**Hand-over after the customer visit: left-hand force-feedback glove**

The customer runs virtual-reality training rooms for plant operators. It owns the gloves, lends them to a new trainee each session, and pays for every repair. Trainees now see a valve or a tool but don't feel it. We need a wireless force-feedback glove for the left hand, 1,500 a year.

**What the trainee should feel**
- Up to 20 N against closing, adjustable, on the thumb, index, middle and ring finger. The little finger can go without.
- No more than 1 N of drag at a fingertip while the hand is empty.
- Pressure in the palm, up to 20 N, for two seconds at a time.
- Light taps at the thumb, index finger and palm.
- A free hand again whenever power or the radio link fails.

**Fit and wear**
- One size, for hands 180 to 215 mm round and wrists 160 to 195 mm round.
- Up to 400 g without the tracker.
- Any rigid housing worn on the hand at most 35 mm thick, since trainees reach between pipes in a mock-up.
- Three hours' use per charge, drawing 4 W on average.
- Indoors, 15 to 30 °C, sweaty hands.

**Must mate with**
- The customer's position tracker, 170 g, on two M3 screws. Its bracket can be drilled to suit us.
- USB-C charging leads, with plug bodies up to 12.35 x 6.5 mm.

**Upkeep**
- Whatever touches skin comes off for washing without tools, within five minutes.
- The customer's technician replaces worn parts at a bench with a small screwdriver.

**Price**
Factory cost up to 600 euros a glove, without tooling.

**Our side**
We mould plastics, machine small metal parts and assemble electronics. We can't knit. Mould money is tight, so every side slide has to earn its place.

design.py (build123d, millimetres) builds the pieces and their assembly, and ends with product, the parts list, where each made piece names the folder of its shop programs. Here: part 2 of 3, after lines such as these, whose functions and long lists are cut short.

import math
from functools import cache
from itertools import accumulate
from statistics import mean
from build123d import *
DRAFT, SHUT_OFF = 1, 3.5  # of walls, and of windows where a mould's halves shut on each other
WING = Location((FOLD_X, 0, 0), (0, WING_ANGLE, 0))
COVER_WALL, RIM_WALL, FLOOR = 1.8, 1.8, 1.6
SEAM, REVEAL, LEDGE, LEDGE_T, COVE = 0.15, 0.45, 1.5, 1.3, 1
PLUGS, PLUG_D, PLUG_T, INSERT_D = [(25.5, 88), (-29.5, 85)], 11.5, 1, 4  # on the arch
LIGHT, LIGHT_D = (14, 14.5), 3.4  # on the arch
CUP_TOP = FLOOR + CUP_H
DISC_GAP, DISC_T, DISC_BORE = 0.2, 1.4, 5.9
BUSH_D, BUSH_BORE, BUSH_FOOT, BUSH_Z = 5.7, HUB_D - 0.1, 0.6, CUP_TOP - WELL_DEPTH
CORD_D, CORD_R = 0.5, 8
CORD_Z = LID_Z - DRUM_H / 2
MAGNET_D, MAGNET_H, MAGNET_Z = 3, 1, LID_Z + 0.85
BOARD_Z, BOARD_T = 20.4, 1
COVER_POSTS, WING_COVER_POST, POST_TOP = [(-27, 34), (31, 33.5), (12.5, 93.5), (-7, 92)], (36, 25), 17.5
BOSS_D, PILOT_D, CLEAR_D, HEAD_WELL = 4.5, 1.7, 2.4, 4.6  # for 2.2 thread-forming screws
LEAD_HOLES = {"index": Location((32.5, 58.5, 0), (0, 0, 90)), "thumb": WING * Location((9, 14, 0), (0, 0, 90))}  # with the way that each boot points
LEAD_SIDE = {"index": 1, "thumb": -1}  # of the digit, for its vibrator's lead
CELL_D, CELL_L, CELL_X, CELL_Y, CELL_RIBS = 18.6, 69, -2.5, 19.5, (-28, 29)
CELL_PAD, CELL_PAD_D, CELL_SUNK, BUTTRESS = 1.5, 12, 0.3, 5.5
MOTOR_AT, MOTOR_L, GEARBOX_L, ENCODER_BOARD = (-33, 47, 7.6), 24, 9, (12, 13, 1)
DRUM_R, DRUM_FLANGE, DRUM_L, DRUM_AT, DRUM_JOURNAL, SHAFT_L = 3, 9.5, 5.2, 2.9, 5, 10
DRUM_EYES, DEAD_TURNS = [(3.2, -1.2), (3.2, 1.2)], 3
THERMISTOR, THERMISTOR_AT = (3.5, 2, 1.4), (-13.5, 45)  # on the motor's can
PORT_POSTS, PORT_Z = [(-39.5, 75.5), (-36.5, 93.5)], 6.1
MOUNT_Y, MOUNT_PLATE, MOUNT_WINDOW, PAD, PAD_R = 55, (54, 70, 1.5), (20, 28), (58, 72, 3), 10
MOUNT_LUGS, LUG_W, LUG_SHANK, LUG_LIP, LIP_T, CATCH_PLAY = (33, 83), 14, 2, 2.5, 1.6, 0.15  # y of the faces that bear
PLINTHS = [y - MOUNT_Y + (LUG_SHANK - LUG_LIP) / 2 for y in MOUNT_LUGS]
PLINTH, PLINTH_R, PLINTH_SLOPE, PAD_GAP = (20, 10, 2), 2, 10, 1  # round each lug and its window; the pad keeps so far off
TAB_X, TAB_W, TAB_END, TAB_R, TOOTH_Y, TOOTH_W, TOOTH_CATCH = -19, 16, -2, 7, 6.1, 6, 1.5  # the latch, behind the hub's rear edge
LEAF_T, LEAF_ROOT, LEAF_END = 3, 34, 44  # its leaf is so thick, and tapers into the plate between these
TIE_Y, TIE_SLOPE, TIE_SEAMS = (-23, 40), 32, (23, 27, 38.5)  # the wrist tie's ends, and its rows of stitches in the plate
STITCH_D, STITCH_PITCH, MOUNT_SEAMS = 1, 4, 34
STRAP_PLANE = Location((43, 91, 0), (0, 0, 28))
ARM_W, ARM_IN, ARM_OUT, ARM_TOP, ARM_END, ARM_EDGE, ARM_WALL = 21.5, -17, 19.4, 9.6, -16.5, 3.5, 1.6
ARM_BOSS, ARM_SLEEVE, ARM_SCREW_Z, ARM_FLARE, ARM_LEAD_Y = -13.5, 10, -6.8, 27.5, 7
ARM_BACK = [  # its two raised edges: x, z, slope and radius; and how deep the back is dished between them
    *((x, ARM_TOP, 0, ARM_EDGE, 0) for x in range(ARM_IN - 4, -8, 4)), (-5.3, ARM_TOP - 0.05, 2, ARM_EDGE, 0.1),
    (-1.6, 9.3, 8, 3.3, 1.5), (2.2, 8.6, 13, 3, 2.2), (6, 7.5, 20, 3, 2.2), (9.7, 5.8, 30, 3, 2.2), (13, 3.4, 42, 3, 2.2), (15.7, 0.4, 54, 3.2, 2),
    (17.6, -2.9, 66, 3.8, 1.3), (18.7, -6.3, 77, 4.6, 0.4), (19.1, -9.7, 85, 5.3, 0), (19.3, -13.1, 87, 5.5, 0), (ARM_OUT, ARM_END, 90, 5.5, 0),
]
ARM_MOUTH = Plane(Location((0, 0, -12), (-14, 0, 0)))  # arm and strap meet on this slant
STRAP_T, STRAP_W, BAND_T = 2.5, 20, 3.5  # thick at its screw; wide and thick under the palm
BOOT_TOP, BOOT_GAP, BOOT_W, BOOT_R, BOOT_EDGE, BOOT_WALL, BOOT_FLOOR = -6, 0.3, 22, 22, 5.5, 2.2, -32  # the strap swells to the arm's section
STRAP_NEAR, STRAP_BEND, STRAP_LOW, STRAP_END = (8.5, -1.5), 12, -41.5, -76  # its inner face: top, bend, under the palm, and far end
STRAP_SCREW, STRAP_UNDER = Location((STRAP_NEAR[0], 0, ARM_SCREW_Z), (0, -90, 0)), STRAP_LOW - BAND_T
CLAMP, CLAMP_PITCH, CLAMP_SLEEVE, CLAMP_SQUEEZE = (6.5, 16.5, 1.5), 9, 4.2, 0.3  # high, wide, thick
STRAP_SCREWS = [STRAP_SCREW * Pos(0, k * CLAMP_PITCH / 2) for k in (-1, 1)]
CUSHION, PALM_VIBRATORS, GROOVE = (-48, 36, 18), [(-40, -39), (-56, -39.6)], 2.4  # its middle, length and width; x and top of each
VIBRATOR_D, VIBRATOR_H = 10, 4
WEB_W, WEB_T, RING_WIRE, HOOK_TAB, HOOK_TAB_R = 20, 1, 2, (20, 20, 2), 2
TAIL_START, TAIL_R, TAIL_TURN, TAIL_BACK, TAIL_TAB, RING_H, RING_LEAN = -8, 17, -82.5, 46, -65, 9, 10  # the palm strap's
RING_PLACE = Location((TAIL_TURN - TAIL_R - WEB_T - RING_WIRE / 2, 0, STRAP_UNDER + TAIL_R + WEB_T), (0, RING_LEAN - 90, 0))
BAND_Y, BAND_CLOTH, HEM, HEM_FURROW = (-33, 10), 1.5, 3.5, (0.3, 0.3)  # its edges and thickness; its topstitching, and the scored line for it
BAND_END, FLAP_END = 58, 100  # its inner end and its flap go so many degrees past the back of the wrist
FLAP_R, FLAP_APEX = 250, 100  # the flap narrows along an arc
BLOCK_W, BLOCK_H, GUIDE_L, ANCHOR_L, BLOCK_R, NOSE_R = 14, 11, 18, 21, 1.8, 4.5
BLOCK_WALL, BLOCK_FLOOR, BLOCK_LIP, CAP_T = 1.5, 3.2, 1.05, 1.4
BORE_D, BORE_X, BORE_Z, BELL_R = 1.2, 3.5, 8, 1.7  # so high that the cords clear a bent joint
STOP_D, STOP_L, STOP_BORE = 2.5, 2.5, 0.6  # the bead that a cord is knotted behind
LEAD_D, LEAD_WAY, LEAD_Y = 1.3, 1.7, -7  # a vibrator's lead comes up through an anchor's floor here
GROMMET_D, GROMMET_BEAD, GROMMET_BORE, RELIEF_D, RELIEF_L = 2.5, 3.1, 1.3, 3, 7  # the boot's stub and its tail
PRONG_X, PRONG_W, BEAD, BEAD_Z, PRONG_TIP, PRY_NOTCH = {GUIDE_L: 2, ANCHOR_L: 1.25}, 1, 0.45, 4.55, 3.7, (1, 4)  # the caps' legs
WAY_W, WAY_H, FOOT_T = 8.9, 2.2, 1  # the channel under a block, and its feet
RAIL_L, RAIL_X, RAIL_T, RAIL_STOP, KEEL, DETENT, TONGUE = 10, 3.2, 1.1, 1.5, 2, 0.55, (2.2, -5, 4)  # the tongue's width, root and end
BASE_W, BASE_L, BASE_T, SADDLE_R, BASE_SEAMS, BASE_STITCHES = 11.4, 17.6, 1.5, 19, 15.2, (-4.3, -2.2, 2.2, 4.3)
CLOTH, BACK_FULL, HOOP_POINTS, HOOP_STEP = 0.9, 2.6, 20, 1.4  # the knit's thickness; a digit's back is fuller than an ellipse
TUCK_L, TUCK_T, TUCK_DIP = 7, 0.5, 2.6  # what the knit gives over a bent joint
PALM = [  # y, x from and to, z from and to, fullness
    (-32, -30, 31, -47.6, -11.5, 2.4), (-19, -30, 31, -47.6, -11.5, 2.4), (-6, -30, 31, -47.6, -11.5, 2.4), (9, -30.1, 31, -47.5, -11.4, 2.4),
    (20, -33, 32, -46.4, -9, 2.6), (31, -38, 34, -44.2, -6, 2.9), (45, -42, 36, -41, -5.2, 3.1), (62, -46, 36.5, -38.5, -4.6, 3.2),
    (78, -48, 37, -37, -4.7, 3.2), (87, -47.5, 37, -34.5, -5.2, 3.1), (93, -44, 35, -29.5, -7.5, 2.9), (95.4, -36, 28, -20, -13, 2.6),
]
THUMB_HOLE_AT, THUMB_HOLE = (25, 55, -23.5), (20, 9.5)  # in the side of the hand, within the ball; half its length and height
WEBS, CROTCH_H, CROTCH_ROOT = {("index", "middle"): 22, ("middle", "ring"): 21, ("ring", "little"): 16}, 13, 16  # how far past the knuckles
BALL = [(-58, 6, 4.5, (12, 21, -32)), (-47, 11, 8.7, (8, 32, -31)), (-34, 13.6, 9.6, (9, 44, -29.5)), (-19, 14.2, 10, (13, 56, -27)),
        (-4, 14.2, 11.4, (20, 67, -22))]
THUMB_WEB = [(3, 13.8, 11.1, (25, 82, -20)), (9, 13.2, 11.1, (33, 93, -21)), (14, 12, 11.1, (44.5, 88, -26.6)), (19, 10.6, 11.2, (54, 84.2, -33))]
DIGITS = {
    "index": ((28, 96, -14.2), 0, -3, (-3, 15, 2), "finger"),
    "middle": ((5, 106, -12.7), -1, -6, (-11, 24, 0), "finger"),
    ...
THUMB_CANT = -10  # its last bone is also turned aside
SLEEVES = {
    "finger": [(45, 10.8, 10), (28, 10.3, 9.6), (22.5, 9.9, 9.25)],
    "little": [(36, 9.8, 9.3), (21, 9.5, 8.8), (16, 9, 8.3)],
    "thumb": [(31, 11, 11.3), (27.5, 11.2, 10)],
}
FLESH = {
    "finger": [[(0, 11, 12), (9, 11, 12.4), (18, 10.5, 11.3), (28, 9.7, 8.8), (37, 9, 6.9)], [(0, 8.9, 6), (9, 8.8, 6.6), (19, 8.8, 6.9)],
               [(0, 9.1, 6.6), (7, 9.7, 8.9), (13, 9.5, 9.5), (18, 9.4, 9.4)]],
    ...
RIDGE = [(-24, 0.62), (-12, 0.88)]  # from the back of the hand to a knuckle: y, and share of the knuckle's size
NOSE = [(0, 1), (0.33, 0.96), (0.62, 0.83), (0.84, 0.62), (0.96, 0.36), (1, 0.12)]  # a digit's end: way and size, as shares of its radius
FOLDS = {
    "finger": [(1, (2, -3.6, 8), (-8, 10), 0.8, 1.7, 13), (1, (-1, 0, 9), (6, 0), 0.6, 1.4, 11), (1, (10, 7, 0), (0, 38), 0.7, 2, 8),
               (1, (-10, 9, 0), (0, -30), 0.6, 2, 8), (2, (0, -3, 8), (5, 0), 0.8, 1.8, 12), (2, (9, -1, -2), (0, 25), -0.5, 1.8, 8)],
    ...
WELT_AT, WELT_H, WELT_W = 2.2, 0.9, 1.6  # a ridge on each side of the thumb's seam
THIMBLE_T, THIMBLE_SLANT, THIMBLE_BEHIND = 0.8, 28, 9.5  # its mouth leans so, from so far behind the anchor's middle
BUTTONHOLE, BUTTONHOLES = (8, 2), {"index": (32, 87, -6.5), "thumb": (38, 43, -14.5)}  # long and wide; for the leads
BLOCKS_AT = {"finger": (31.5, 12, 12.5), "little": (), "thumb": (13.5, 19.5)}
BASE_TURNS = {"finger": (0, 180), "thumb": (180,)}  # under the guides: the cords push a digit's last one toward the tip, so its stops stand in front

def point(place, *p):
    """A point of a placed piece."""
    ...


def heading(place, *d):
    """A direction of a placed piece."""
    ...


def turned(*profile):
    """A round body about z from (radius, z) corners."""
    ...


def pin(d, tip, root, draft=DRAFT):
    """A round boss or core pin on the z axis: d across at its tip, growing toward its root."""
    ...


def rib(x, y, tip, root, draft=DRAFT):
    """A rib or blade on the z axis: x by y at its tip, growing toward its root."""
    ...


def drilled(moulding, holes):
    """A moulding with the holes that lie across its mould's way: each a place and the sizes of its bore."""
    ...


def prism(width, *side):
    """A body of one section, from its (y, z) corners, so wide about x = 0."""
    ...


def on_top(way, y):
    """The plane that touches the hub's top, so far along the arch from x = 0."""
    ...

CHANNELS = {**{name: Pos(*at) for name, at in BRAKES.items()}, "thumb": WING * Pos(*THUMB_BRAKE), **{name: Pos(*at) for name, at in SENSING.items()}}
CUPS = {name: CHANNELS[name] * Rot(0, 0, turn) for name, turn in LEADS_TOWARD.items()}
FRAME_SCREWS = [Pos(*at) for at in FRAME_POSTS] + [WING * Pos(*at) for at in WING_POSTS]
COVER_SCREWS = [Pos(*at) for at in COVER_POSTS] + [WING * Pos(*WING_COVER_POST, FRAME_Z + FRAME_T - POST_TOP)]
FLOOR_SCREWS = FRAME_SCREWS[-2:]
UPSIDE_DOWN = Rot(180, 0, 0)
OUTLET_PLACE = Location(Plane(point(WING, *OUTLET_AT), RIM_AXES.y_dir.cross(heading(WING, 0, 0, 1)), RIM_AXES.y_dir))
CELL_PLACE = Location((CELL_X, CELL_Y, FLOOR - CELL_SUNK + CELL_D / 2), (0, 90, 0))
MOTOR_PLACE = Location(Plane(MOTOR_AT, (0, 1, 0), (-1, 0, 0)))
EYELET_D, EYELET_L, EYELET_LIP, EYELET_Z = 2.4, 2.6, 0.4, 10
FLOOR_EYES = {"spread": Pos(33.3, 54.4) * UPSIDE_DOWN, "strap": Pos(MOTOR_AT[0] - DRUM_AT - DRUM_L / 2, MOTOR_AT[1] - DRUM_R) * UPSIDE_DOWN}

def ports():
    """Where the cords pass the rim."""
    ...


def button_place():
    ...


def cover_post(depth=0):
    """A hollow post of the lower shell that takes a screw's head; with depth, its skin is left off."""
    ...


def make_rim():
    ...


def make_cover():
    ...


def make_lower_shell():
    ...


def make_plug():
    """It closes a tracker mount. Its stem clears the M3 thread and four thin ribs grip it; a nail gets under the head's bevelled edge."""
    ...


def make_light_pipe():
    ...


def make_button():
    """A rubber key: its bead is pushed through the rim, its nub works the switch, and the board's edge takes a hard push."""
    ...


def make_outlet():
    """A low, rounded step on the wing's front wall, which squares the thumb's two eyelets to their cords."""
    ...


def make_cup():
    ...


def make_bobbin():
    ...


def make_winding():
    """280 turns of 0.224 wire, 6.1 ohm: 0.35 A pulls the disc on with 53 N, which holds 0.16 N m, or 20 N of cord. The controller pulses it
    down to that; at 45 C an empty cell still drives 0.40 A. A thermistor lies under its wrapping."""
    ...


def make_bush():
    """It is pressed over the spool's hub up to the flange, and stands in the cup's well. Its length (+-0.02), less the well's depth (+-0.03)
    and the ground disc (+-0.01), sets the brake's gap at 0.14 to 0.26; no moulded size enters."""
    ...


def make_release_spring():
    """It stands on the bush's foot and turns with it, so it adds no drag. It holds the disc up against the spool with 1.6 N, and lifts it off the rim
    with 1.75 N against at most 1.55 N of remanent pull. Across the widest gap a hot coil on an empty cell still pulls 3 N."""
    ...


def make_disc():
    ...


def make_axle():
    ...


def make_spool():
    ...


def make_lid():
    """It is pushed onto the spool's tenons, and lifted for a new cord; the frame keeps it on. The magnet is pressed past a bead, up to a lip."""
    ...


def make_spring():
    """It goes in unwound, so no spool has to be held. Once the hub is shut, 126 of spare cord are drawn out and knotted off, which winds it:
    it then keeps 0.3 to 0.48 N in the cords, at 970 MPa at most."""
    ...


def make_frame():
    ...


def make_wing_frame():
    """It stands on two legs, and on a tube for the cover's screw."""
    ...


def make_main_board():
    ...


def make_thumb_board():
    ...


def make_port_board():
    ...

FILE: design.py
# ---------------------------------------------------------------- palm strap
def make_drum():
    """It is pressed onto the motor's 3 mm D shaft; its journal spares the gearbox the cord's pull."""
    with BuildPart() as drum:
        root, top = DRUM_R - CORD_D / 2, DRUM_AT + DRUM_L
        add(turned((0, DRUM_AT), (DRUM_FLANGE / 2, DRUM_AT), (DRUM_FLANGE / 2, DRUM_AT + 1), (root, DRUM_AT + 1.4), (root, top - 1.4),
                   (DRUM_FLANGE / 2, top - 1), (DRUM_FLANGE / 2, top), (DRUM_JOURNAL / 2, top), (DRUM_JOURNAL / 2, SHAFT_L), (0, SHAFT_L)))
        with BuildSketch():
            Circle(1.46)
            with Locations((0, 1.96)):
                Rectangle(4, 2, mode=Mode.SUBTRACT)
        extrude(amount=SHAFT_L, mode=Mode.SUBTRACT)
        with Locations(*[(*eye, DRUM_AT) for eye in DRUM_EYES]):  # the cord is tied round the web between them
            Cylinder(0.5, 3, mode=Mode.SUBTRACT)
    return drum.part


def arm_section(x, z, slope, edge, dish, foot, depth):
    """Across the arm: its dished back, a rounded edge at each side, and its flanks, which run to a foot on its open underside."""
    out, r = Vector(0, 0, 1).rotate(Axis.Y, slope), edge - depth
    centre = Vector(x, 0, z) - out * edge
    half = ARM_W / 2 - edge - (centre.Z - ARM_END) * math.tan(math.radians(DRAFT))
    at = lambda y, high: centre + out * high + Vector(0, y, 0)
    back = [at(half * k / 3, r - dish * share) for k, share in enumerate((0, 0.72, 0.96, 1, 0.96, 0.72, 0), -3)]
    flanks = [Vector(0, half / 3, 0) + out * k * dish for k in (-1, 1)]
    feet = [Vector(foot, k * (ARM_W / 2 - depth), ARM_END) for k in (1, -1)]
    edges = [Edge.make_three_point_arc(at(k * half, r), at(k * (half + r * math.sqrt(0.5)), r * math.sqrt(0.5)), at(k * (half + r), 0)) for k in (1, -1)]
    return Wire([Edge.make_spline(back, flanks, parameters=list(range(7)), scale=False), edges[0],
                 *Wire.make_polygon([edges[0] @ 1, *feet, edges[1] @ 1], close=False).edges(), edges[1]])


@cache
def arm_form(depth):
    """The strap arm as a solid, with a skin of this depth taken off."""
    start = ARM_BACK[0][0]
    form = Solid.make_loft([arm_section(*row, start + k * (STRAP_NEAR[0] - start) / len(ARM_BACK), depth) for k, row in enumerate(ARM_BACK)])
    return form.split(Plane((ARM_IN + depth + 0.1, 0, ARM_END), z_dir=Vector(1, 0, 0).rotate(Axis.Y, DRAFT)))


def arm_relief(depth=0):
    """What the hub's floor and the hand take out of the arm."""
    side = [(-30, FLOOR + depth), (-2.3 + depth, FLOOR + depth), (5 + depth, -7), (6 + depth, -30), (-30, -30)]
    return Solid.extrude(Face(Wire.make_polygon([(x, -ARM_W, z) for x, z in side])), (0, 2 * ARM_W, 0))


def arm_notch():
    """The way in for the palm vibrators' lead."""
    return Pos(ARM_IN, ARM_LEAD_Y) * rib(6, 3.2, FLOOR + 4.4, 0, SHUT_OFF)


def arm_moulding():
    """Its sleeve stands over a post that is screwed to the cover, so that the floor isn't bent by the strap's pull."""
    outside, inside, skin = arm_form(0), arm_form(ARM_WALL), arm_form(ARM_WALL / 2)
    with BuildPart() as arm:
        add([outside, Pos(ARM_BOSS, 0) * pin(ARM_SLEEVE + 0.5, ARM_TOP - 0.5, 0)])
        add(inside, mode=Mode.SUBTRACT)
        add([Pos(STRAP_NEAR[0] + STRAP_T + 5.1, screw.position.Y) * rib(10, 4, ARM_SCREW_Z - 2.5, ARM_TOP, 0.6) & skin for screw in STRAP_SCREWS])
        with Locations((ARM_BOSS, 0)):
            add(pin(ARM_SLEEVE, FLOOR, ARM_TOP - 1))
            add(cover_post(-0.1), mode=Mode.SUBTRACT)
        add([arm_relief(), arm_notch()], mode=Mode.SUBTRACT)
        split(bisect_by=ARM_MOUTH)
    return arm.part


ARM_HOLES = [(screw, PILOT_D, 0.5 - STRAP_T, -STRAP_T - 6.1) for screw in STRAP_SCREWS]


def make_arm():
    return drilled(arm_moulding(), ARM_HOLES)


def strap_side(leg, band):
    """All that lies on the hand's side of a line so deep in the strap's leg and in its band."""
    near, low, lean = STRAP_NEAR[0] + leg, STRAP_LOW - band, math.tan(math.radians(DRAFT))
    with BuildSketch(Plane.XZ) as side:
        Polygon((near + (20 - ARM_SCREW_Z) * lean, 20), (STRAP_END - 20, 20), (STRAP_END - 20, low), (near - (ARM_SCREW_Z - low) * lean, low),
                align=None)
        fillet(side.vertices().group_by(Axis.Y)[0].sort_by(Axis.X)[-1], STRAP_BEND + band)
    return side.sketch


def strap_holes(reach=5):
    """For the clamp's sleeves."""
    return [screw * pin(CLAMP_SLEEVE, 1, -reach, 0) for screw in STRAP_SCREWS]


def make_clamp():
    """Its sleeves pass through the strap and stop on the arm: the screws come up hard, and the plate squeezes the tab by an eighth.
    A pull of 100 N bears on the sleeves with 5 MPa, the drum's 20 N with 1."""
    with BuildPart() as clamp:
        with BuildSketch():
            RectangleRounded(*CLAMP[:2], 2)
        extrude(amount=CLAMP[2])
        with GridLocations(0, CLAMP_PITCH, 1, 2):
            add(pin(CLAMP_SLEEVE - 0.1, CLAMP_SQUEEZE - STRAP_T - 0.07, 0))
            add(pin(CLEAR_D, -STRAP_T, CLAMP[2], 0), mode=Mode.SUBTRACT)
    return clamp.part


@cache
def boot(depth):
    """The strap's hollow end under the arm, so deep under its skin."""
    with BuildPart() as form:
        with BuildSketch(Plane.XY.offset(BOOT_TOP)):
            Rectangle(2 * (ARM_OUT - depth), BOOT_W - 2 * depth)
        extrude(amount=STRAP_UNDER + 0.1 + depth - BOOT_TOP, taper=DRAFT)
        fillet(form.edges().group_by(Axis.Z)[0].sort_by(Axis.X)[-1], BOOT_R - depth)
        fillet([e for e in form.edges() if abs(e.center().Y) > 5 and e.center().Z < BOOT_TOP - 1 and e.center().X > -15], BOOT_EDGE - depth)
    return form.part


def boot_pocket(depth=0):
    return boot(BOOT_WALL - depth) & Pos(STRAP_NEAR[0] + STRAP_T + 10.4, 0) * rib(20 + 2 * depth, 30, BOOT_FLOOR - depth, 0)


def lead_groove():
    """The palm vibrators' lead leaves the boot through its floor, and is potted in this groove on the side away from the hand."""
    x, last = STRAP_NEAR[0] + STRAP_T + 0.5, PALM_VIBRATORS[-1][0]
    with BuildPart() as groove:
        with BuildSketch(Plane.XZ) as side:
            Polygon((x, BOOT_FLOOR + 1), (x, STRAP_LOW + 5.5), (2, STRAP_UNDER + GROOVE), (last, STRAP_UNDER + GROOVE), (last, STRAP_UNDER - 1),
                    (x + GROOVE, STRAP_UNDER - 1), (x + GROOVE - 0.3, BOOT_FLOOR + 1), align=None)
            fillet(side.vertices().filter_by_position(Axis.X, 1, 3), STRAP_BEND)
        extrude(amount=GROOVE, both=True)
        add(rib(-2 * STRAP_END, GROOVE - 0.2, BOOT_FLOOR + 2, STRAP_UNDER - 2), mode=Mode.INTERSECT)
    return groove.part


def make_strap():
    """Released, its cushion lies on the palm. The vibrators are potted in behind the cushion's skin, and the tail is sewn over them."""
    (near, top), (middle, length, width), swelling, pocket, groove = STRAP_NEAR, CUSHION, boot(0), boot_pocket(), lead_groove()
    with BuildPart() as cushion:
        with BuildSketch(Plane((middle, 0, STRAP_LOW))):
            RectangleRounded(length, width, 8)
        extrude(amount=7, taper=20)
        add(STRAP_PLANE.inverse() * palm_form(0), mode=Mode.SUBTRACT)
    with BuildPart() as strap:
        with BuildSketch(Plane.XY.offset(STRAP_UNDER - 1)):
            RectangleRounded(-2 * STRAP_END, STRAP_W, 4)
        extrude(amount=BOOT_TOP - STRAP_UNDER, taper=-0.6)
        extrude(strap_side(STRAP_T, BAND_T), STRAP_W, both=True, mode=Mode.INTERSECT)
        add(swelling)
        split(bisect_by=ARM_MOUTH.offset(-BOOT_GAP), keep=Keep.BOTTOM)
        add(Pos(near + STRAP_T / 2 - 0.5, 0) * rib(STRAP_T + 0.8, CLAMP[1], top, ARM_END))
        add([pocket, groove], mode=Mode.SUBTRACT)
        extrude(strap_side(0, 0), STRAP_W, both=True, mode=Mode.SUBTRACT)
        add(cushion.part)
        add([*strap_holes(), *(Pos(x, 0) * pin(VIBRATOR_D + 0.1, z, STRAP_UNDER - 1) for x, z in PALM_VIBRATORS)], mode=Mode.SUBTRACT)
    return strap.part


def webbing(start, runs):
    """It starts toward -x from (x, z) of its middle layer. A run is a straight length and then a bend: degrees to the left, inner radius."""
    here, way, left = Vector(start[0], 0, start[1]), Vector(-1, 0, 0), -Axis.Y
    with BuildPart() as web:
        with BuildLine():
            for length, angle, radius in runs:
                here = Line(here, here + way * length) @ 1
                if angle:
                    centre = here + way.rotate(left, math.copysign(90, angle)) * (radius + WEB_T / 2)
                    arc = [centre + (here - centre).rotate(left, angle * share) for share in (0, 0.5, 1)]
                    here, way = ThreePointArc(*arc) @ 1, way.rotate(left, angle)
        with BuildSketch(Plane((start[0], 0, start[1]), (0, 1, 0), (1, 0, 0))):
            Rectangle(WEB_W, WEB_T)
        sweep()
    return web.part


TAIL = (TAIL_START, STRAP_UNDER - WEB_T / 2), [(TAIL_START - TAIL_TURN, -90, TAIL_R), (WEB_T, 180, RING_WIRE / 2),
                                               (WEB_T, 90, TAIL_R + WEB_T + RING_WIRE), (TAIL_BACK, 0, 0)]


def make_tail():
    """It sets the strap snug on hands of 180 to 215 round, so that the drum's 12 of cord go to press the palm."""
    return webbing(*TAIL)


def make_hook_tab():
    with BuildPart() as tab:
        with BuildSketch():
            RectangleRounded(*HOOK_TAB[:2], HOOK_TAB_R)
        extrude(amount=HOOK_TAB[2])
    return tab.part


# ---------------------------------------------------------------- guides and anchors
def block_plan(length, sides, ends, z):
    """A block seen from above, less so much at its sides and ends; an anchor has a round nose."""
    with BuildSketch(Plane.XY.offset(z)) as plan:
        Rectangle(BLOCK_W - 2 * sides, length - 2 * ends)
        fillet(plan.vertices().group_by(Axis.Y)[-1], max((NOSE_R if length == ANCHOR_L else BLOCK_R) - ends, 0.5))
        fillet(plan.vertices().group_by(Axis.Y)[0], max(BLOCK_R - ends, 0.5))
    return plan.sketch


def block_feet(low, high):
    """The room of the two feet that run under the base's rails, between two heights."""
    width = WAY_W / 2 - RAIL_X - CATCH_PLAY
    return [Pos(k * (WAY_W - width) / 2, 0) * rib(width, RAIL_L, low, high, 0) for k in (-1, 1)]


def block_underside(length):
    """What is sunk into a block from below: the channel for its base, and a catch for the cap in each end wall."""
    front, ledge = length / 2 + (1 if length == GUIDE_L else -NOSE_R + 1), BEAD_Z + 0.55
    with BuildPart() as hollows:
        with GridLocations(0, length - 2 * BLOCK_WALL + 0.7, 1, 2):
            add(rib(2 * PRONG_X[length] + PRONG_W + 0.4, 2, ledge, -1, SHUT_OFF))
        add(rib(WAY_W, length - 2 * (BLOCK_WALL - BEAD), ledge, -1, 0.6), mode=Mode.INTERSECT)
        add(prism(WAY_W, (-length / 2 - 1, -1), (front, -1), (front, WAY_H), (-length / 2 - 1, WAY_H)))
        add([*block_feet(0, WAY_H), rib(KEEL, KEEL, CATCH_PLAY, WAY_H)], mode=Mode.SUBTRACT)
    return hollows.part


def block_ports(length, end):
    """The bores in a block's rear (-1) or front (1) wall. Those of the cords are bell-mouthed through the whole wall."""
    wall = Location(Plane((0, end * (length / 2 - BLOCK_WALL), 0), (-end, 0, 0), (0, end, 0)))
    with BuildPart() as bell:
        with BuildSketch(Plane.XZ):
            Polygon((0, -1), (BORE_D / 2, -1), (BORE_D / 2, 0), (BELL_R, 0), (BELL_R, 4), (0, 4), align=None)
            with Locations((BORE_D / 2 + BELL_R, 0)):
                Circle(BELL_R, mode=Mode.SUBTRACT)
        revolve(axis=Axis.Z)
    ways = (-1, 0, 1) if length == GUIDE_L else (-1, 1) if end < 0 else ()
    return [wall * Pos(k * BORE_X, BORE_Z) * bell.part for k in ways]


def block(length):
    underside, ports, seat = block_underside(length), block_ports(length, -1) + block_ports(length, 1), BLOCK_H - CAP_T
    with BuildPart() as body:
        extrude(block_plan(length, -0.1, -0.1, 0), BLOCK_H, taper=0.6)
        fillet(body.edges().group_by(Axis.Z)[-1], 0.5)
        extrude(block_plan(length, BLOCK_LIP, BLOCK_WALL, seat), CAP_T, mode=Mode.SUBTRACT)
        extrude(block_plan(length, BLOCK_WALL, BLOCK_WALL, seat), BLOCK_FLOOR - seat, taper=0.6, mode=Mode.SUBTRACT)
        add([underside, *ports], mode=Mode.SUBTRACT)
        add(block_feet(FOOT_T, seat), mode=Mode.SUBTRACT)
        if length == ANCHOR_L:
            add(Pos(0, LEAD_Y) * pin(LEAD_WAY, 0, seat, 0), mode=Mode.SUBTRACT)
    return body.part


def cap_reach(length):
    return length / 2 - BLOCK_WALL - CATCH_PLAY


def cap(length):
    """Four tapered prongs hold it by beads that are ramped both ways: a fingertip puts it on, and a nail in its notch lifts it."""
    face, root, tip = cap_reach(length), BLOCK_H - CAP_T, PRONG_TIP
    side = prism(2 * PRONG_W, (face, root), (face + 0.05, BEAD_Z + 0.55), (face + BEAD, BEAD_Z + 0.2), (face + BEAD, BEAD_Z - 0.15),
                 (face - 0.05, tip), (face - 1, tip), (face - 1.1, root))
    with BuildPart() as lid:
        extrude(block_plan(length, BLOCK_LIP + 0.1, BLOCK_WALL + CATCH_PLAY, root), CAP_T)
        chamfer(lid.edges().group_by(Axis.Z)[-1], 0.2)
        with Locations((BLOCK_LIP + 0.1 - BLOCK_W / 2, 0, BLOCK_H)):
            Box(2 * PRY_NOTCH[0], PRY_NOTCH[1], 3 * CAP_T, mode=Mode.SUBTRACT)
        with Locations(*[Rot(0, 0, turn) * Pos(k * PRONG_X[length], 0) for turn in (0, 180) for k in (-1, 1)]):
            add(side & rib(PRONG_W, length, tip, root, SHUT_OFF))
    return lid.part


def make_guide():
    return block(GUIDE_L)


def make_anchor():
    return block(ANCHOR_L)


def make_guide_cap():
    return cap(GUIDE_L)


def make_anchor_cap():
    return cap(ANCHOR_L)


def lead_boot_bores(reach=RELIEF_L + 1):
    """Along the tail, and down the stub."""
    return Location((0, 0, RELIEF_D / 2), (0, 90, 0)) * pin(LEAD_D, -0.8, reach, 0), pin(GROMMET_BORE, RELIEF_D / 2, -reach, 0)


def make_lead_boot():
    """An elbow for a digit's lead. Its stub snaps through the hub's floor; its tail grips the wires, eases their bend and lays them along the hand."""
    r, bores = GROMMET_D / 2, lead_boot_bores()
    with BuildPart() as elbow:
        with Locations(Location((0, 0, RELIEF_D / 2), (0, -90, 0))):
            add(pin(RELIEF_D - 0.25, -RELIEF_L, RELIEF_D / 2, 0.8))
        add(turned((0, RELIEF_D / 2), (r, RELIEF_D / 2), (r, -FLOOR), (GROMMET_BEAD / 2, -FLOOR), (r - 0.05, -FLOOR - 1), (0, -FLOOR - 1)))
        add(bores, mode=Mode.SUBTRACT)
    return elbow.part


def under_saddle(depth):
    """The finger under a base, and so much more all round."""
    return Pos(0, 0, -BASE_T - SADDLE_R) * Rot(90, 0, 0) * pin(2 * (SADDLE_R + depth), -2 * BASE_L, 2 * BASE_L, 0)


def rail_windows():
    """The mould's way to the underside of the rails' lips."""
    return [Pos(k * (RAIL_X + RAIL_T / 2 + 0.1), 0.1) * rib(RAIL_T + 0.2, RAIL_L + 0.2, FOOT_T + CATCH_PLAY, -6, 0.6) for k in (-1, 1)]


def make_block_base():
    """A saddle that lies wholly under its block. It is sewn on across both ends; at a fingertip, through the knit onto the thimble.
    The block slides on the way that the cords push it, up to the stops; its keel rides back over the tongue's detent with 3 N, or 7 in dry nylon."""
    (width, root, end), top, peak = TONGUE, WAY_H - CATCH_PLAY, CATCH_PLAY + DETENT
    with BuildPart() as saddle:
        with BuildSketch():
            RectangleRounded(BASE_W, BASE_L, 1)
            with Locations(*[(x, k * BASE_SEAMS / 2) for x in BASE_STITCHES for k in (-1, 1)]):
                Circle(STITCH_D / 2, mode=Mode.SUBTRACT)
            with Locations((0, LEAD_Y - 2)):
                SlotCenterToCenter(4, LEAD_WAY, rotation=90, mode=Mode.SUBTRACT)
        extrude(amount=-4)
        add(under_saddle(0), mode=Mode.SUBTRACT)
        with BuildSketch(Plane((0, -RAIL_STOP / 2, 0))), GridLocations(2 * RAIL_X, 0, 2, 1):
            RectangleRounded(2 * RAIL_T, RAIL_L + RAIL_STOP, 0.6)
        extrude(amount=top)
        add(rail_windows(), mode=Mode.SUBTRACT)
        with BuildSketch(Plane((0, root, 0))):
            Rectangle(width + 2, end - root + 1, align=(Align.CENTER, Align.MIN))
            Rectangle(width, end - root, align=(Align.CENTER, Align.MIN), mode=Mode.SUBTRACT)
        extrude(amount=-4, mode=Mode.SUBTRACT)
        add(prism(width, (KEEL / 2, 0), (end, 0), (KEEL / 2 + 1.1, peak), (KEEL / 2 + 0.7, peak)))
    return saddle.part


# ---------------------------------------------------------------- the glove
# It comes from a glove knitter: hand and fingers are one seamless skin, and the thumb is set in.
# It is drawn in zones, one to each bone, so that it can bend; they fill one thickness between them and are no seams
def bones(digit):
    """Each bone's place: the origin in its joint, y along it, z out of its back."""
    knuckle, turn, roll, bends, kind = DIGITS[digit]
    places = [Pos(*knuckle) * Rot(0, 0, turn) * Rot(-bends[0], 0, 0) * Rot(0, roll, 0)]
    for (length, _, _), bend in zip(SLEEVES[kind], bends[1:]):
        places.append(places[-1] * Pos(0, length) * Rot(-bend, 0, THUMB_CANT * (digit == "thumb")))
    return places


def back_height(kind, k, y):
    """Of the knit over a bone."""
    length, root, end = SLEEVES[kind][k]
    return root + (end - root) * y / length


def hoop(place, half, back, belly):
    """Points round a digit, from its belly, a depth or a point of the hand, to its back, so high over the place, and on round."""
    top, under = point(place, 0, 0, back), Vector(belly) if isinstance(belly, tuple) else point(place, 0, 0, -belly)
    across, points = heading(place, half, 0, 0), []
    for k in range(HOOP_POINTS):
        sin, cos = math.sin(k * math.tau / HOOP_POINTS), -math.cos(k * math.tau / HOOP_POINTS)
        full = BACK_FULL if cos > 0 else 2
        points.append((top + under) / 2 + (across * sin + (top - under) * cos / 2) / (abs(sin) ** full + abs(cos) ** full) ** (1 / full))
    return points


def nose(kind, place):
    length, _, r = SLEEVES[kind][-1]
    return [hoop(place * Pos(0, length + way * r), *[size * r] * 3) for way, size in NOSE]


def weave(hoops):
    """Close rows of points on smooth lines through the hoops, and the row of each hoop."""
    spans = [max(round(mean((q - p).length for p, q in zip(a, b)) / HOOP_STEP), 2) for a, b in zip(hoops, hoops[1:])]
    marks = [0, *accumulate(spans)]
    lines = [Edge.make_spline(list(line), parameters=marks).geom_adaptor() for line in zip(*hoops)]
    return [[Vector(line.Value(j)) for line in lines] for j in range(marks[-1] + 1)], marks


def sunk(rows, j, depths, flat):
    """A row moved in square to the skin, or within its own plane, each point by its own depth."""
    row, before, after = rows[j], rows[max(j - 1, 0)], rows[min(j + 1, len(rows) - 1)]
    square = (row[HOOP_POINTS // 2] - row[0]).cross(row[HOOP_POINTS // 4] - row[0])
    return [p + (row[(i + 1) % HOOP_POINTS] - row[i - 1]).cross(square if flat else after[i] - before[i]).normalized() * deep
            for i, (p, deep) in enumerate(zip(row, depths))]


@cache
def digit_skin(digit):
    """The knit's face from the hand to a digit's tip; how far its folds stand out of that; and the rows at which its zones begin and end."""
    (*_, bends, kind), places, thumb = DIGITS[digit], bones(digit), digit == "thumb"
    if thumb:
        hoops, starts = [hoop(places[0] * Pos(0, y), *sizes) for y, *sizes in BALL + THUMB_WEB], [len(BALL) - 1]
    else:
        _, half, belly = FLESH[kind][0][0]
        hoops, starts = [hoop(places[0] * Pos(0, y), half * share, SLEEVES[kind][0][1] * share, belly * share) for y, share in RIDGE], []
    for k, (place, sizes) in enumerate(zip(places, FLESH[kind])):
        starts += [len(hoops)] * (sizes[0][0] == 0)
        hoops += [hoop(place * Pos(0, y) * Rot(bends[k] / 2 if k and not y else 0, 0, 0), half, back_height(kind, k, y), belly)
                  for y, half, belly in sizes]
    rows, marks = weave(hoops + nose(kind, places[-1]))
    folds = [(point(places[k], *middle), heading(places[k] * Rot(tilt, 0, turn), 0, 1, 0), *sizes) for k, middle, (turn, tilt), *sizes in FOLDS[kind]]

    def proud(j, p):
        from_seam = abs(j - marks[starts[0]]) * HOOP_STEP
        return thumb * WELT_H * math.exp(-((from_seam - WELT_AT) / WELT_W) ** 2) + sum(
            high * math.exp(-((p - middle).dot(across) / wide) ** 2 - ((p - middle).length / reach) ** 4) for middle, across, high, wide, reach in folds)

    return rows, [[proud(j, p) for p in row] for j, row in enumerate(rows)], [0, *(marks[k] for k in starts), marks[-1]]


def skin_row(digit, j, depth, dip=0):
    """A row of the knit, so far under its face, and by a dip more at the digit's back."""
    rows, folds, ends = digit_skin(digit)
    depths = [depth - fold + dip * math.sin(i * math.pi / HOOP_POINTS) ** 4 for i, fold in enumerate(folds[j])]
    return sunk(rows, j, depths, j in ends[:-1] or dip > 0)


def zone_rows(digit, k):
    """The rows on a digit's bone; -1 is what lies behind its knuckle."""
    first, last = digit_skin(digit)[-1][k + 1:k + 3]
    return range(first, last + 1)


def knit_face(rows):
    """One smooth face through these rows, and its edges at the first and the last."""
    face = Face.make_surface_from_array_of_points([row + row[:1] for row in rows], min_deg=3)
    return face, *face.edges().filter_by(lambda edge: (edge @ 0 - edge @ 1).length < 0.01).sort_by(lambda edge: (edge @ 0 - rows[0][0]).length)


def flattened(row):
    plane = Plane(sum(row, Vector()) / HOOP_POINTS, z_dir=(row[HOOP_POINTS // 2] - row[0]).cross(row[HOOP_POINTS // 4] - row[-HOOP_POINTS // 4]))
    return [p.project_to_plane(plane) for p in row]

def tube(rows):
    """The solid through these rows."""
    face, *ends = knit_face([*rows[:-1], flattened(rows[-1])])
    return Solid(Shell([face, *(Face(Wire([end])) for end in ends)])).fix()


@cache
def zone_form(digit, k, depth):
    """A digit from one joint to the next, this far under the knit's face."""
    return tube([skin_row(digit, j, depth) for j in zone_rows(digit, k)])


def sleeve(digit, k):
    """The knit on one bone, as one skin along its face and back along its inside. Its root is tucked into the zone behind, round the joint."""
    rows, count = zone_rows(digit, k), round(TUCK_L / HOOP_STEP)
    lip, room = ([skin_row(digit, rows[0] - n, depth, TUCK_DIP * (n / count) ** 2) for n in range(count, -1, -1)]
                 for depth in (CLOTH + SEAM, CLOTH + SEAM + TUCK_T))
    face = [skin_row(digit, j, 0) for j in rows]
    room += [skin_row(digit, j, CLOTH + TUCK_T * max(1 - (n + 0.5) / 3, 0)) for n, j in enumerate(rows[1:])]
    lip, face, room = (knit_face([*run[:-1], flattened(run[-1])]) for run in (lip, face, room))
    closed = k == len(bones(digit)) - 1
    far = [Face(Wire([run[2]])) for run in (face, room)] if closed else [Face(Wire([face[2]]), [Wire([room[2]])])]
    rims = [Face(Wire([outer]), [Wire([inner])]) for outer, inner in ((lip[1], room[1]), (face[1], lip[2]))]
    return Solid(Shell([lip[0], face[0], room[0], *rims, *far])).fix()


def web_form(pair, depth, keep=Keep.BOTH, digit=None):
    """The web between two fingers: all of it, what lies behind the knuckles (BOTTOM), or one finger's share before them (TOP)."""
    start, end = (Vector(DIGITS[name][0]) for name in (pair[::-1] if digit == pair[1] else pair))
    radii, pitch = {name: SLEEVES[DIGITS[name][4]][0][1] for name in pair}, mean(DIGITS[name][3][0] for name in pair)
    with BuildPart() as web:
        with BuildSketch(Plane(start, Vector(0, 1, 0).rotate(Axis.X, -pitch), (1, 0, 0))):
            if keep != Keep.BOTTOM:
                Ellipse(WEBS[pair] - depth, CROTCH_H / 2 - depth)
                split(bisect_by=Plane.YZ)
            if keep != Keep.TOP:
                Rectangle(CROTCH_ROOT + depth, CROTCH_H - 2 * depth, align=(Align.MAX, Align.CENTER))
        extrude(amount=(end - start).length * (radii[digit] / sum(radii.values()) if digit else 1), dir=(end - start).normalized())
    return web.part


def make_glove_zone(digit, k):
    """A first bone's zone ends on the palm, and a finger's has its share of the webs."""
    skin, pairs = sleeve(digit, k), [pair for pair in WEBS if digit in pair and k == 0]
    webs = [web_form(pair, 0, Keep.TOP, digit) - zone_form(digit, 0, CLOTH / 2) for pair in pairs]
    rooms = [web_form(pair, CLOTH) for pair in pairs]
    with BuildPart() as knit:
        add(skin)
        for web, room in zip(webs, rooms):
            add(web)
            add(room, mode=Mode.SUBTRACT)
        if (digit, k) == ("thumb", 0):
            add(palm_form(0), mode=Mode.SUBTRACT)
            add(zone_form("index", -1, 0), mode=Mode.SUBTRACT)
        if digit in LEAD_HOLES and k == len(bones(digit)) - 1:
            add(blocks(digit)[-1] * Pos(0, LEAD_Y) * pin(BUTTONHOLE[1], -6, 0, 0), mode=Mode.SUBTRACT)
    return knit.solids().sort_by(SortBy.VOLUME)[-1]


def buttonhole(digit):
    """Under the hub, where a vibrator's lead goes inside the glove."""
    with BuildPart() as hole:
        with BuildSketch(Plane(BUTTONHOLES[digit])):
            SlotOverall(*BUTTONHOLE, rotation=90)
        extrude(amount=4.5, both=True)
    return hole.part


def thimble_form(kind, depth):
    """The end of a digit, about its last bone, this far under the knit's face."""
    hoops = [hoop(Pos(0, y), *[back_height(kind, -1, y)] * 3) for y in range(0, int(SLEEVES[kind][-1][0]) - 1, 4)]
    rows, _ = weave(hoops + nose(kind, Location()))
    return tube([sunk(rows, j, [depth] * HOOP_POINTS, j == 0) for j in range(len(rows))])


def thimble_mouth(kind):
    top = BLOCKS_AT[kind][-1] - THIMBLE_BEHIND
    return Plane((0, top, back_height(kind, -1, top) - CLOTH), (1, 0, 0), Vector(0, 1, 0).rotate(Axis.X, THIMBLE_SLANT))


def thimble(kind):
    """A cap inside the knit, to which the anchor's base is sewn. It takes the pull to the fingertip's end and pad, so the anchor neither tips
    nor stretches the knit. Its mouth is cut back on the palm's side for the joint, and notched for the vibrator's lead."""
    with BuildPart() as cap:
        add(thimble_form(kind, CLOTH))
        add(thimble_form(kind, CLOTH + THIMBLE_T), mode=Mode.SUBTRACT)
        split(bisect_by=thimble_mouth(kind))
        add(thimble_notch(kind), mode=Mode.SUBTRACT)
    return cap.part


def thimble_notch(kind):
    return Pos(0, BLOCKS_AT[kind][-1] + LEAD_Y, SLEEVES[kind][-1][1]) * Rot(-90, 0, 0) * rib(LEAD_WAY, 8, LEAD_WAY / 2, -8, SHUT_OFF)


def make_finger_thimble():
    return thimble("finger")


def make_thumb_thimble():
    return thimble("thumb")


def oval(y, x0, x1, z0, z1, full):
    """A section through the hand."""
    power = lambda v: math.copysign(abs(v) ** (2 / full), v)
    turns = [(k + 0.5) * math.tau / 20 for k in range(20)]
    points = [Vector((x0 + x1 + (x1 - x0) * power(math.sin(t))) / 2, y, (z0 + z1 - (z1 - z0) * power(math.cos(t))) / 2) for t in turns]
    return Wire([Edge.make_spline(points, periodic=True, parameters=list(range(21)))])


FINGERS = [digit for digit in DIGITS if digit != "thumb"]


def inset(rows, depth):
    """Sections moved in by a depth, square to the skin; the first stays open and the last is the closed end."""
    moved = []
    for k, (station, *bounds, full) in enumerate(rows):
        before, after, end = rows[max(k - 1, 0)], rows[min(k + 1, len(rows) - 1)], {0: 0.62, len(rows) - 1: 1}.get(k, 0)
        slopes = [abs(b - a) / (after[0] - before[0]) for a, b in zip(before[1:5], after[1:5])]
        moved.append((station - depth * end,
                      *(v + side * depth * (math.hypot(1, m) - end * m) for v, m, side in zip(bounds, slopes, (1, -1, 1, -1))), full))
    return moved


@cache
def palm_form(depth):
    return Solid.make_loft([oval(*row) for row in inset(PALM, depth)])


def hand_form(depth):
    """The hand without its digits, this far under the knit's face."""
    knuckles = [*(zone_form(digit, -1, depth) for digit in FINGERS), *(web_form(pair, depth, Keep.BOTH if depth else Keep.BOTTOM) for pair in WEBS)]
    with BuildPart() as form:
        add(palm_form(depth))
        add(knuckles)
    return form.part


def make_glove():
    outside, inside, hole = hand_form(0), hand_form(CLOTH), buttonhole("index")
    with BuildPart() as glove:
        add(outside)
        add(inside, mode=Mode.SUBTRACT)
        add(hole, mode=Mode.SUBTRACT)
        with BuildSketch(Plane(THUMB_HOLE_AT, (0, 1, 0), (1, 0, 0))):
            Ellipse(*THUMB_HOLE)
        extrude(amount=20, mode=Mode.SUBTRACT)
    return glove.solids().sort_by(SortBy.VOLUME)[-1]


def make_gusset():
    """The ball of the thumb, from the hand to the seam."""
    outside, inside, palm, hole = zone_form("thumb", -1, 0), zone_form("thumb", -1, CLOTH), palm_form(0), buttonhole("thumb")
    with BuildPart() as gusset:
        add(outside)
        add(inside, mode=Mode.SUBTRACT)
        add(palm, mode=Mode.SUBTRACT)
        add(hole, mode=Mode.SUBTRACT)
    return gusset.part


def lug_windows():
    """The mould's way to the underside of the lugs' lips."""
    return [Pos(0, y - MOUNT_Y - LUG_LIP / 2 - 0.2) * rib(LUG_W - 0.25, LUG_LIP + 0.4, PAD[2] + FLOOR + CATCH_PLAY, -6, SHUT_OFF)
            & Pos(0, y - MOUNT_Y - LUG_LIP) * rib(2 * LUG_W, 2 * LUG_LIP, PAD[2] + FLOOR + CATCH_PLAY, -6, 0.6) for y in MOUNT_LUGS]


def make_mount_plate():
    """The hub's floor slides forward under two lugs, which take the cords' pull, and the tooth on the tab rises behind it.
    Each lug stands on a plinth, which leads its moment past the window into the plate. The wrist tie is sewn on under the rear end.
    To wash the glove, a thumb presses the tab down with 10 N; hub and blocks slide off, and take cords and leads with them."""
    (width, length, thick), under = MOUNT_PLATE, PAD[2] + FLOOR + CATCH_PLAY
    lug = prism(2 * LUG_W, (0, 0), (LUG_SHANK + 0.1, 0), (LUG_SHANK, under + LIP_T), (-LUG_LIP, under + LIP_T), (-LUG_LIP, under + 0.5),
                (0.8 - LUG_LIP, under), (0, under)) & rib(LUG_W - 0.7, 10, under + 2 * LIP_T, 0, SHUT_OFF)
    with BuildSketch() as tab, Locations((TAB_X, TAB_END - MOUNT_Y)):
        RectangleRounded(TAB_W, MOUNT_Y, TAB_R, align=(Align.CENTER, Align.MIN))
    with BuildPart() as plate:  # all but the tab's end
        extrude(tab.sketch, LEAF_T)
        add(prism(2 * width, (-length, 0), (LEAF_END - MOUNT_Y, 0), (LEAF_ROOT - MOUNT_Y, LEAF_T - thick), (-length, LEAF_T - thick)),
            mode=Mode.INTERSECT)
        with BuildSketch():
            RectangleRounded(width, length, 8)
            add(tab.sketch)
            RectangleRounded(*MOUNT_WINDOW, 5, mode=Mode.SUBTRACT)
        extrude(amount=-thick)
        with Locations(*[(WRIST_X, y - MOUNT_Y) for y in TIE_SEAMS]), GridLocations(STITCH_PITCH, 0, 5, 1):
            Cylinder(STITCH_D / 2, 2 * LEAF_T, mode=Mode.SUBTRACT)
        with GridLocations(MOUNT_SEAMS, STITCH_PITCH, 2, 15):
            Cylinder(STITCH_D / 2, 2 * LEAF_T, mode=Mode.SUBTRACT)
        with BuildSketch(), Locations(*[(0, y) for y in PLINTHS]):
            RectangleRounded(*PLINTH[:2], PLINTH_R)
        extrude(amount=PLINTH[2], taper=PLINTH_SLOPE)
        with Locations(*[(0, y - MOUNT_Y) for y in MOUNT_LUGS]):
            add(lug)
        add(lug_windows(), mode=Mode.SUBTRACT)
        with Locations((TAB_X, TOOTH_Y - MOUNT_Y - thick / 2)):
            add(rib(TOOTH_W, thick, PAD[2] + TOOTH_CATCH, 0))
    return plate.part


def pad_outline():
    """Corners with their radii; it is cut away for the latch's leaf and the lugs' plinths."""
    x, y, side, front = PAD[0] / 2, PAD[1] / 2, TAB_X + TAB_W / 2 + PAD_GAP, LEAF_END - MOUNT_Y
    half, reach = PLINTH[0] / 2 + PAD_GAP, PLINTH[1] / 2 + PAD_GAP
    rear, fore = PLINTHS[0] + reach, PLINTHS[1] - reach
    return [(x, y, PAD_R), (half, y, 2), (half, fore, 2), (-half, fore, 2), (-half, y, 2), (-x, y, PAD_R), (-x, front, 2), (side, front, 1),
            (side, rear, 2), (half, rear, 2), (half, -y, 2), (x, -y, PAD_R)]


def make_pad():
    with BuildPart() as pad:
        with BuildSketch() as plan:
            Polygon(*[corner[:2] for corner in pad_outline()], align=None)
            for x, y, radius in pad_outline():
                fillet(plan.vertices().sort_by_distance((x, y, 0))[0], radius)
        extrude(amount=PAD[2])
    return pad.part


def make_cell_pad():
    with BuildPart() as pad:
        with BuildSketch():
            Circle(CELL_PAD_D / 2)
        extrude(amount=CELL_PAD)
    return pad.part


WRIST_X, WRIST_R = (PALM[0][1] + PALM[0][2]) / 2, (PALM[0][4] + WEB_T - PALM[0][3]) / 2
WRIST_FLAT, WRIST_TOP, WRIST_LAP = PALM[0][2] - PALM[0][1] + 0.8 - 2 * WRIST_R, PALM[0][4] + WEB_T + BAND_CLOTH, BAND_CLOTH + HOOK_TAB[2]
# Over the back of the wrist, once round it, and on as the flap: each a straight length, then degrees and inner radius of a bend
BAND_START = Pos(WRIST_X + WRIST_FLAT / 2, 0, WRIST_TOP - BAND_CLOTH - WRIST_R) * Rot(0, BAND_END, 0) * Pos(0, 0, WRIST_R + BAND_CLOTH / 2)
BAND_RUNS = [(0, BAND_END, WRIST_R), (WRIST_FLAT, 180, WRIST_R), (WRIST_FLAT - WRIST_LAP / 4, 90, WRIST_R + WRIST_LAP / 2)]
FLAP_RUNS = [(0, 90, WRIST_R + WRIST_LAP / 2), (WRIST_FLAT - WRIST_LAP / 4, FLAP_END, WRIST_R + WRIST_LAP)]


def flap_edge(way):
    """The y of the flap's rear edge, so far from its root."""
    return BAND_Y[0] + math.sqrt(FLAP_R ** 2 - (FLAP_APEX - way) ** 2) - math.sqrt(FLAP_R ** 2 - FLAP_APEX ** 2)


def band_section(place, rear):
    (wide, deep), face, hem = HEM_FURROW, BAND_CLOTH / 2, rear + HEM
    corners = [(rear, -face), (rear, face), (hem - wide / 2, face), (hem, face - deep), (hem + wide / 2, face), (BAND_Y[1], face), (BAND_Y[1], -face)]
    return place * Wire.make_polygon([(0, y, z) for y, z in corners])


def make_wrist_strap():
    """A broad band of loop-faced fabric with a topstitched hem, which covers the cuff. It is sewn on only at the back of the wrist, through the tie;
    its flap comes round the thumb's side and holds on a tab of hook tape, for wrists of 160 to 195 round."""
    place, lengths = BAND_START, []
    for runs, edge in ((BAND_RUNS, lambda way: BAND_Y[0]), (FLAP_RUNS, flap_edge)):
        way = 0
        for straight, angle, radius in runs:
            r = radius + BAND_CLOTH / 2
            for length, step in ((straight, Pos(-straight / 8, 0)), (math.radians(angle) * r, Pos(0, 0, -r) * Rot(0, -angle / 8, 0) * Pos(0, 0, r))):
                places = list(accumulate([step] * 8, lambda a, b: a * b, initial=place))
                if length:
                    lengths.append(Solid.make_loft([band_section(at, edge(way + length * k / 8)) for k, at in enumerate(places)]))
                place, way = places[-1], way + length
    with BuildPart() as strap:
        add(lengths)
    return strap.part


TIE_PLACE = Location((WRIST_X, TIE_Y[0], PALM[0][4]), (0, 0, -90))


def tie_runs():
    """From under the wrist band up the back of the hand, and on under the mount plate."""
    sin, cos, low = math.sin(math.radians(TIE_SLOPE)), math.cos(math.radians(TIE_SLOPE)), BAND_Y[1] + 0.5 - TIE_Y[0]
    slope = (-PAD[2] - MOUNT_PLATE[2] - WEB_T - PALM[0][4] - 3 * WEB_T * (1 - cos)) / sin
    return (0, WEB_T / 2), [(low, -TIE_SLOPE, WEB_T), (slope, TIE_SLOPE, WEB_T), (TIE_Y[1] - TIE_Y[0] - low - slope * cos - 3 * WEB_T * sin, 0, 0)]


def make_wrist_tie():
    """Woven polyester, sewn to the mount plate in three rows and box-stitched to the band. It takes the brakes' 80 N past the knit."""
    return webbing(*tie_runs())


# ---------------------------------------------------------------- bought parts
def wire_ring(*corners):
    with BuildPart() as loop:
        with BuildLine() as path:
            FilletPolyline(*corners, radius=1.5, close=True)
        with BuildSketch(Plane(path.wire() @ 0, z_dir=path.wire() % 0)):
            Circle(RING_WIRE / 2)
        sweep()
    return loop.part


def make_strap_ring():
    y = WEB_W / 2 + RING_WIRE
    return wire_ring((0, -y), (3, -y), (RING_H, 0), (3, y), (0, y))


def make_eyelet():
    with BuildPart() as eyelet:
        add(turned((BORE_D / 2, 0), (BORE_D / 2, 0.3 - EYELET_L), (BORE_D / 2 + 0.3, -EYELET_L), (EYELET_D / 2, -EYELET_L), (EYELET_D / 2, 0),
                   (1.55, 0), (1.55, EYELET_LIP), (1, EYELET_LIP)))
    return eyelet.part


def make_cord_stop():
    with BuildPart() as stop:
        with BuildSketch():
            Circle(STOP_D / 2)
            Circle(STOP_BORE / 2, mode=Mode.SUBTRACT)
        extrude(amount=STOP_L)
    return stop.part


def make_thermistor():
    with BuildPart() as bead:
        with BuildSketch():
            SlotOverall(*THERMISTOR[:2])
        extrude(amount=THERMISTOR[2])
    return bead.part


def make_magnet():
    with BuildPart() as magnet:
        Cylinder(MAGNET_D / 2, MAGNET_H, align=(Align.CENTER, Align.CENTER, Align.MIN))
        chamfer(magnet.edges().filter_by(GeomType.CIRCLE), 0.2)
    return magnet.part


def make_vibrator():
    with BuildPart() as vibrator:
        Cylinder(VIBRATOR_D / 2, VIBRATOR_H, align=(Align.CENTER, Align.CENTER, Align.MIN))
        chamfer(vibrator.edges().filter_by(GeomType.CIRCLE), 0.3)
    return vibrator.part


def make_cell():
    with BuildPart() as cell:
        Cylinder(CELL_D / 2, CELL_L)
        chamfer(cell.edges().filter_by(GeomType.CIRCLE), 0.5)
    return cell.part


def make_motor():
    """N20 gear motor: gearbox, can, and behind it the encoder's board and magnet."""
    with BuildPart() as motor:
        with BuildSketch():
            Rectangle(12, 10)
        extrude(amount=-GEARBOX_L)
        with BuildSketch():
            Circle(6)
            Rectangle(12, 10, mode=Mode.INTERSECT)
        extrude(amount=-MOTOR_L)
        add([pin(4, 0.7, -MOTOR_L - 4, 0), pin(7.7, -MOTOR_L - 5.5, -MOTOR_L - 3, 0)])
        with Locations((0, 5, -MOTOR_L - 0.3)):
            Box(*ENCODER_BOARD, align=(Align.CENTER, Align.MAX, Align.MAX))
        add(pin(3.06, 1, -3, 0), mode=Mode.SUBTRACT)
    return motor.part


def make_motor_shaft():
    with BuildPart() as shaft:
        add(pin(3, SHAFT_L, -3, 0))
        with Locations((0, 2, 7)):
            Box(4, 2, 10, mode=Mode.SUBTRACT)
    return shaft.part


def make_insert():
    with BuildPart() as insert:
        add(turned((1.5, 0), (2, 0), (2, -4), (1.5, -4)))
    return insert.part


def tapping_screw(length):
    with BuildPart() as screw:
        add(turned((0, -length), (0.2, -length), (1.1, 1.76 - length), (1.1, 0), (2.1, 0), (2.1, 1.06), (1.4, 1.83), (0, 1.83)))
        add([rib(1.2, 0.4, 0.8, 2, 10), rib(0.4, 1.2, 0.8, 2, 10)], mode=Mode.SUBTRACT)
    return screw.part


def countersunk_screw(d, length, tip):
    with BuildPart() as screw:
        add(turned((0, -length), (d / 2 - tip / 2, -length), (d / 2, tip - length), (d / 2, d / 2 - 2), (1.9, -0.1), (1.9, 0), (0, 0)))
        add([rib(1.2, 0.4, -0.9, 1, 10), rib(0.4, 1.2, -0.9, 1, 10)], mode=Mode.SUBTRACT)
    return screw.part


# ---------------------------------------------------------------- the whole
BRAKED = list(CUPS)


def blocks(digit):
    """The places of a digit's guides and, last, of its anchor."""
    kind = DIGITS[digit][4]
    slopes = [math.degrees(math.atan2(end - root, length)) for length, root, end in SLEEVES[kind]]
    return [bone * Pos(0, at, back_height(kind, k, at) + BASE_T) * Rot(slopes[k], 0, 0) for k, (bone, at) in enumerate(zip(bones(digit), BLOCKS_AT[kind]))]


GUIDES = [place for digit in BRAKED for place in blocks(digit)[:-1]]
ANCHORS = [blocks(digit)[-1] for digit in BRAKED]
BASES = [place * Rot(0, 0, turn) for digit in BRAKED for place, turn in zip(blocks(digit), BASE_TURNS[DIGITS[digit][4]])] + ANCHORS
OUTLET_EYES = {k: OUTLET_PLACE * Pos(k * BORE_X, 0) for k in (-1, 1)}
BACKWARD = Rot(90, 0, 0)
LEAD_BOOTS = {digit: hole * UPSIDE_DOWN for digit, hole in LEAD_HOLES.items()}
CORD_ENDS = [*((digit, -1, k * BORE_X, ANCHOR_L) for digit in BRAKED for k in (-1, 1)), ("index", 0, 0, GUIDE_L)]
CORD_STOPS = [blocks(digit)[k] * Pos(x, BLOCK_WALL + STOP_L - length / 2, BORE_Z) * BACKWARD for digit, k, x, length in CORD_ENDS]
VIBRATORS = [*(blocks(digit)[-1] * Pos(0, 2, BLOCK_FLOOR) for digit in LEAD_SIDE),
             *(STRAP_PLANE * Pos(x, 0, z) * UPSIDE_DOWN for x, z in PALM_VIBRATORS)]

if __name__ == "__main__":
    cup, bobbin, winding, disc, axle = make_cup(), make_bobbin(), make_winding(), make_disc(), make_axle()
    spool, lid, spring, magnet, eyelet, vibrator = make_spool(), make_lid(), make_spring(), make_magnet(), make_eyelet(), make_vibrator()
    guide, guide_cap, anchor, anchor_cap, base = make_guide(), make_guide_cap(), make_anchor(), make_anchor_cap(), make_block_base()
    bush, release_spring, cord_stop, lead_boot = make_bush(), make_release_spring(), make_cord_stop(), make_lead_boot()
    plug, insert, cell_pad, hook_tab, finger_thimble = make_plug(), make_insert(), make_cell_pad(), make_hook_tab(), make_finger_thimble()
    screw, long_screw, cup_screw, floor_screw = tapping_screw(6.5), tapping_screw(9), countersunk_screw(2, 4, 0.3), countersunk_screw(2.2, 6.5, 1.6)
    assembly = Compound(children=[
        Location() * make_lower_shell(),  # Lower shell-1
        Location() * make_rim(),  # Rim-1
        Location() * make_cover(),  # Cover-1
        *[Location(on_top(*at)) * plug for at in PLUGS],  # Mount plug
        *[Location(on_top(*at).offset(-PLUG_T)) * insert for at in PLUGS],  # Insert
        Pos(on_top(*LIGHT).origin) * make_light_pipe(),  # Light pipe-1
        button_place() * make_button(),  # Button-1
        OUTLET_PLACE * make_outlet(),  # Thumb outlet-1
        *[place * eyelet for place in (*ports().values(), *OUTLET_EYES.values(), *FLOOR_EYES.values())],  # Eyelet
        *[place * cup for place in CUPS.values()],  # Brake cup
        *[place * bobbin for place in CUPS.values()],  # Bobbin
        *[place * winding for place in CUPS.values()],  # Coil winding
        *[place * bush for place in CUPS.values()],  # Brake bush
        *[place * Pos(0, 0, BUSH_Z + BUSH_FOOT) * release_spring for place in CUPS.values()],  # Release spring
        *[CHANNELS[name] * Pos(0, 0, CUP_TOP + DISC_GAP) * disc for name in BRAKED],  # Brake disc
        *[place * UPSIDE_DOWN * cup_screw for place in CUPS.values()],  # Cup screw
        *[place * axle for place in CHANNELS.values()],  # Axle
        *[place * spool for place in CHANNELS.values()],  # Spool
        *[place * Pos(0, 0, CORD_Z) * spring for place in CHANNELS.values()],  # Spiral spring
        *[place * lid for place in CHANNELS.values()],  # Spool lid
        *[place * Pos(0, 0, MAGNET_Z) * magnet for place in CHANNELS.values()],  # Magnet
        Location() * make_frame(),  # Frame-1
        WING * make_wing_frame(),  # Wing frame-1
        Pos(0, 0, BOARD_Z) * make_main_board(),  # Main board-1
        WING * Pos(0, 0, BOARD_Z) * make_thumb_board(),  # Thumb board-1
        Pos(0, 0, PORT_Z) * make_port_board(),  # Port board-1
        *[place * Pos(0, 0, BOARD_Z + BOARD_T) * long_screw for place in FRAME_SCREWS],  # Frame screw
        *[STRAP_PLANE * place * Pos(0, 0, CLAMP[2] - CLAMP_SQUEEZE) * long_screw for place in STRAP_SCREWS],  # Frame screw
        *[place * Pos(0, 0, POST_TOP - FLOOR) * UPSIDE_DOWN * screw for place in COVER_SCREWS],  # Shell screw
        *[Pos(*at, PORT_Z + BOARD_T) * screw for at in PORT_POSTS],  # Shell screw
        *[place * UPSIDE_DOWN * floor_screw for place in FLOOR_SCREWS],  # Floor screw
        CELL_PLACE * make_cell(),  # Cell-1
        *[CELL_PLACE * Rot(turn, 0, 0) * Pos(0, 0, CELL_L / 2) * cell_pad for turn in (0, 180)],  # Cell pad
        MOTOR_PLACE * make_motor(),  # Strap motor-1
        MOTOR_PLACE * make_motor_shaft(),  # Motor shaft-1
        MOTOR_PLACE * make_drum(),  # Strap drum-1
        Pos(*THERMISTOR_AT, MOTOR_AT[2] + 5) * make_thermistor(),  # Motor thermistor-1
        STRAP_PLANE * make_arm(),  # Strap arm-1
        STRAP_PLANE * make_strap(),  # Palm strap-1
        STRAP_PLANE * STRAP_SCREW * Pos(0, 0, -CLAMP_SQUEEZE) * make_clamp(),  # Strap clamp-1
        STRAP_PLANE * make_tail(),  # Strap tail-1
        STRAP_PLANE * Pos(TAIL_TAB, 0, STRAP_UNDER - WEB_T) * UPSIDE_DOWN * hook_tab,  # Hook tab-1
        STRAP_PLANE * RING_PLACE * make_strap_ring(),  # Strap ring-1
        *[place * vibrator for place in VIBRATORS],  # Vibrator
        *[place * guide for place in GUIDES],  # Guide
        *[place * guide_cap for place in GUIDES],  # Guide cap
        *[place * anchor for place in ANCHORS],  # Anchor
        *[place * anchor_cap for place in ANCHORS],  # Anchor cap
        *[place * base for place in BASES],  # Block base
        *[place * cord_stop for place in CORD_STOPS],  # Cord stop
        *[place * lead_boot for place in LEAD_BOOTS.values()],  # Lead boot
        Location() * make_glove(),  # Glove-1
        Location() * make_glove_zone("index", 0),  # Glove index knuckle-1
        Location() * make_glove_zone("index", 1),  # Glove index second-1
        Location() * make_glove_zone("index", 2),  # Glove index tip-1
        Location() * make_glove_zone("middle", 0),  # Glove middle knuckle-1
        Location() * make_glove_zone("middle", 1),  # Glove middle second-1
        Location() * make_glove_zone("middle", 2),  # Glove middle tip-1
        Location() * make_glove_zone("ring", 0),  # Glove ring knuckle-1
        Location() * make_glove_zone("ring", 1),  # Glove ring second-1
        Location() * make_glove_zone("ring", 2),  # Glove ring tip-1
        Location() * make_glove_zone("little", 0),  # Glove little knuckle-1
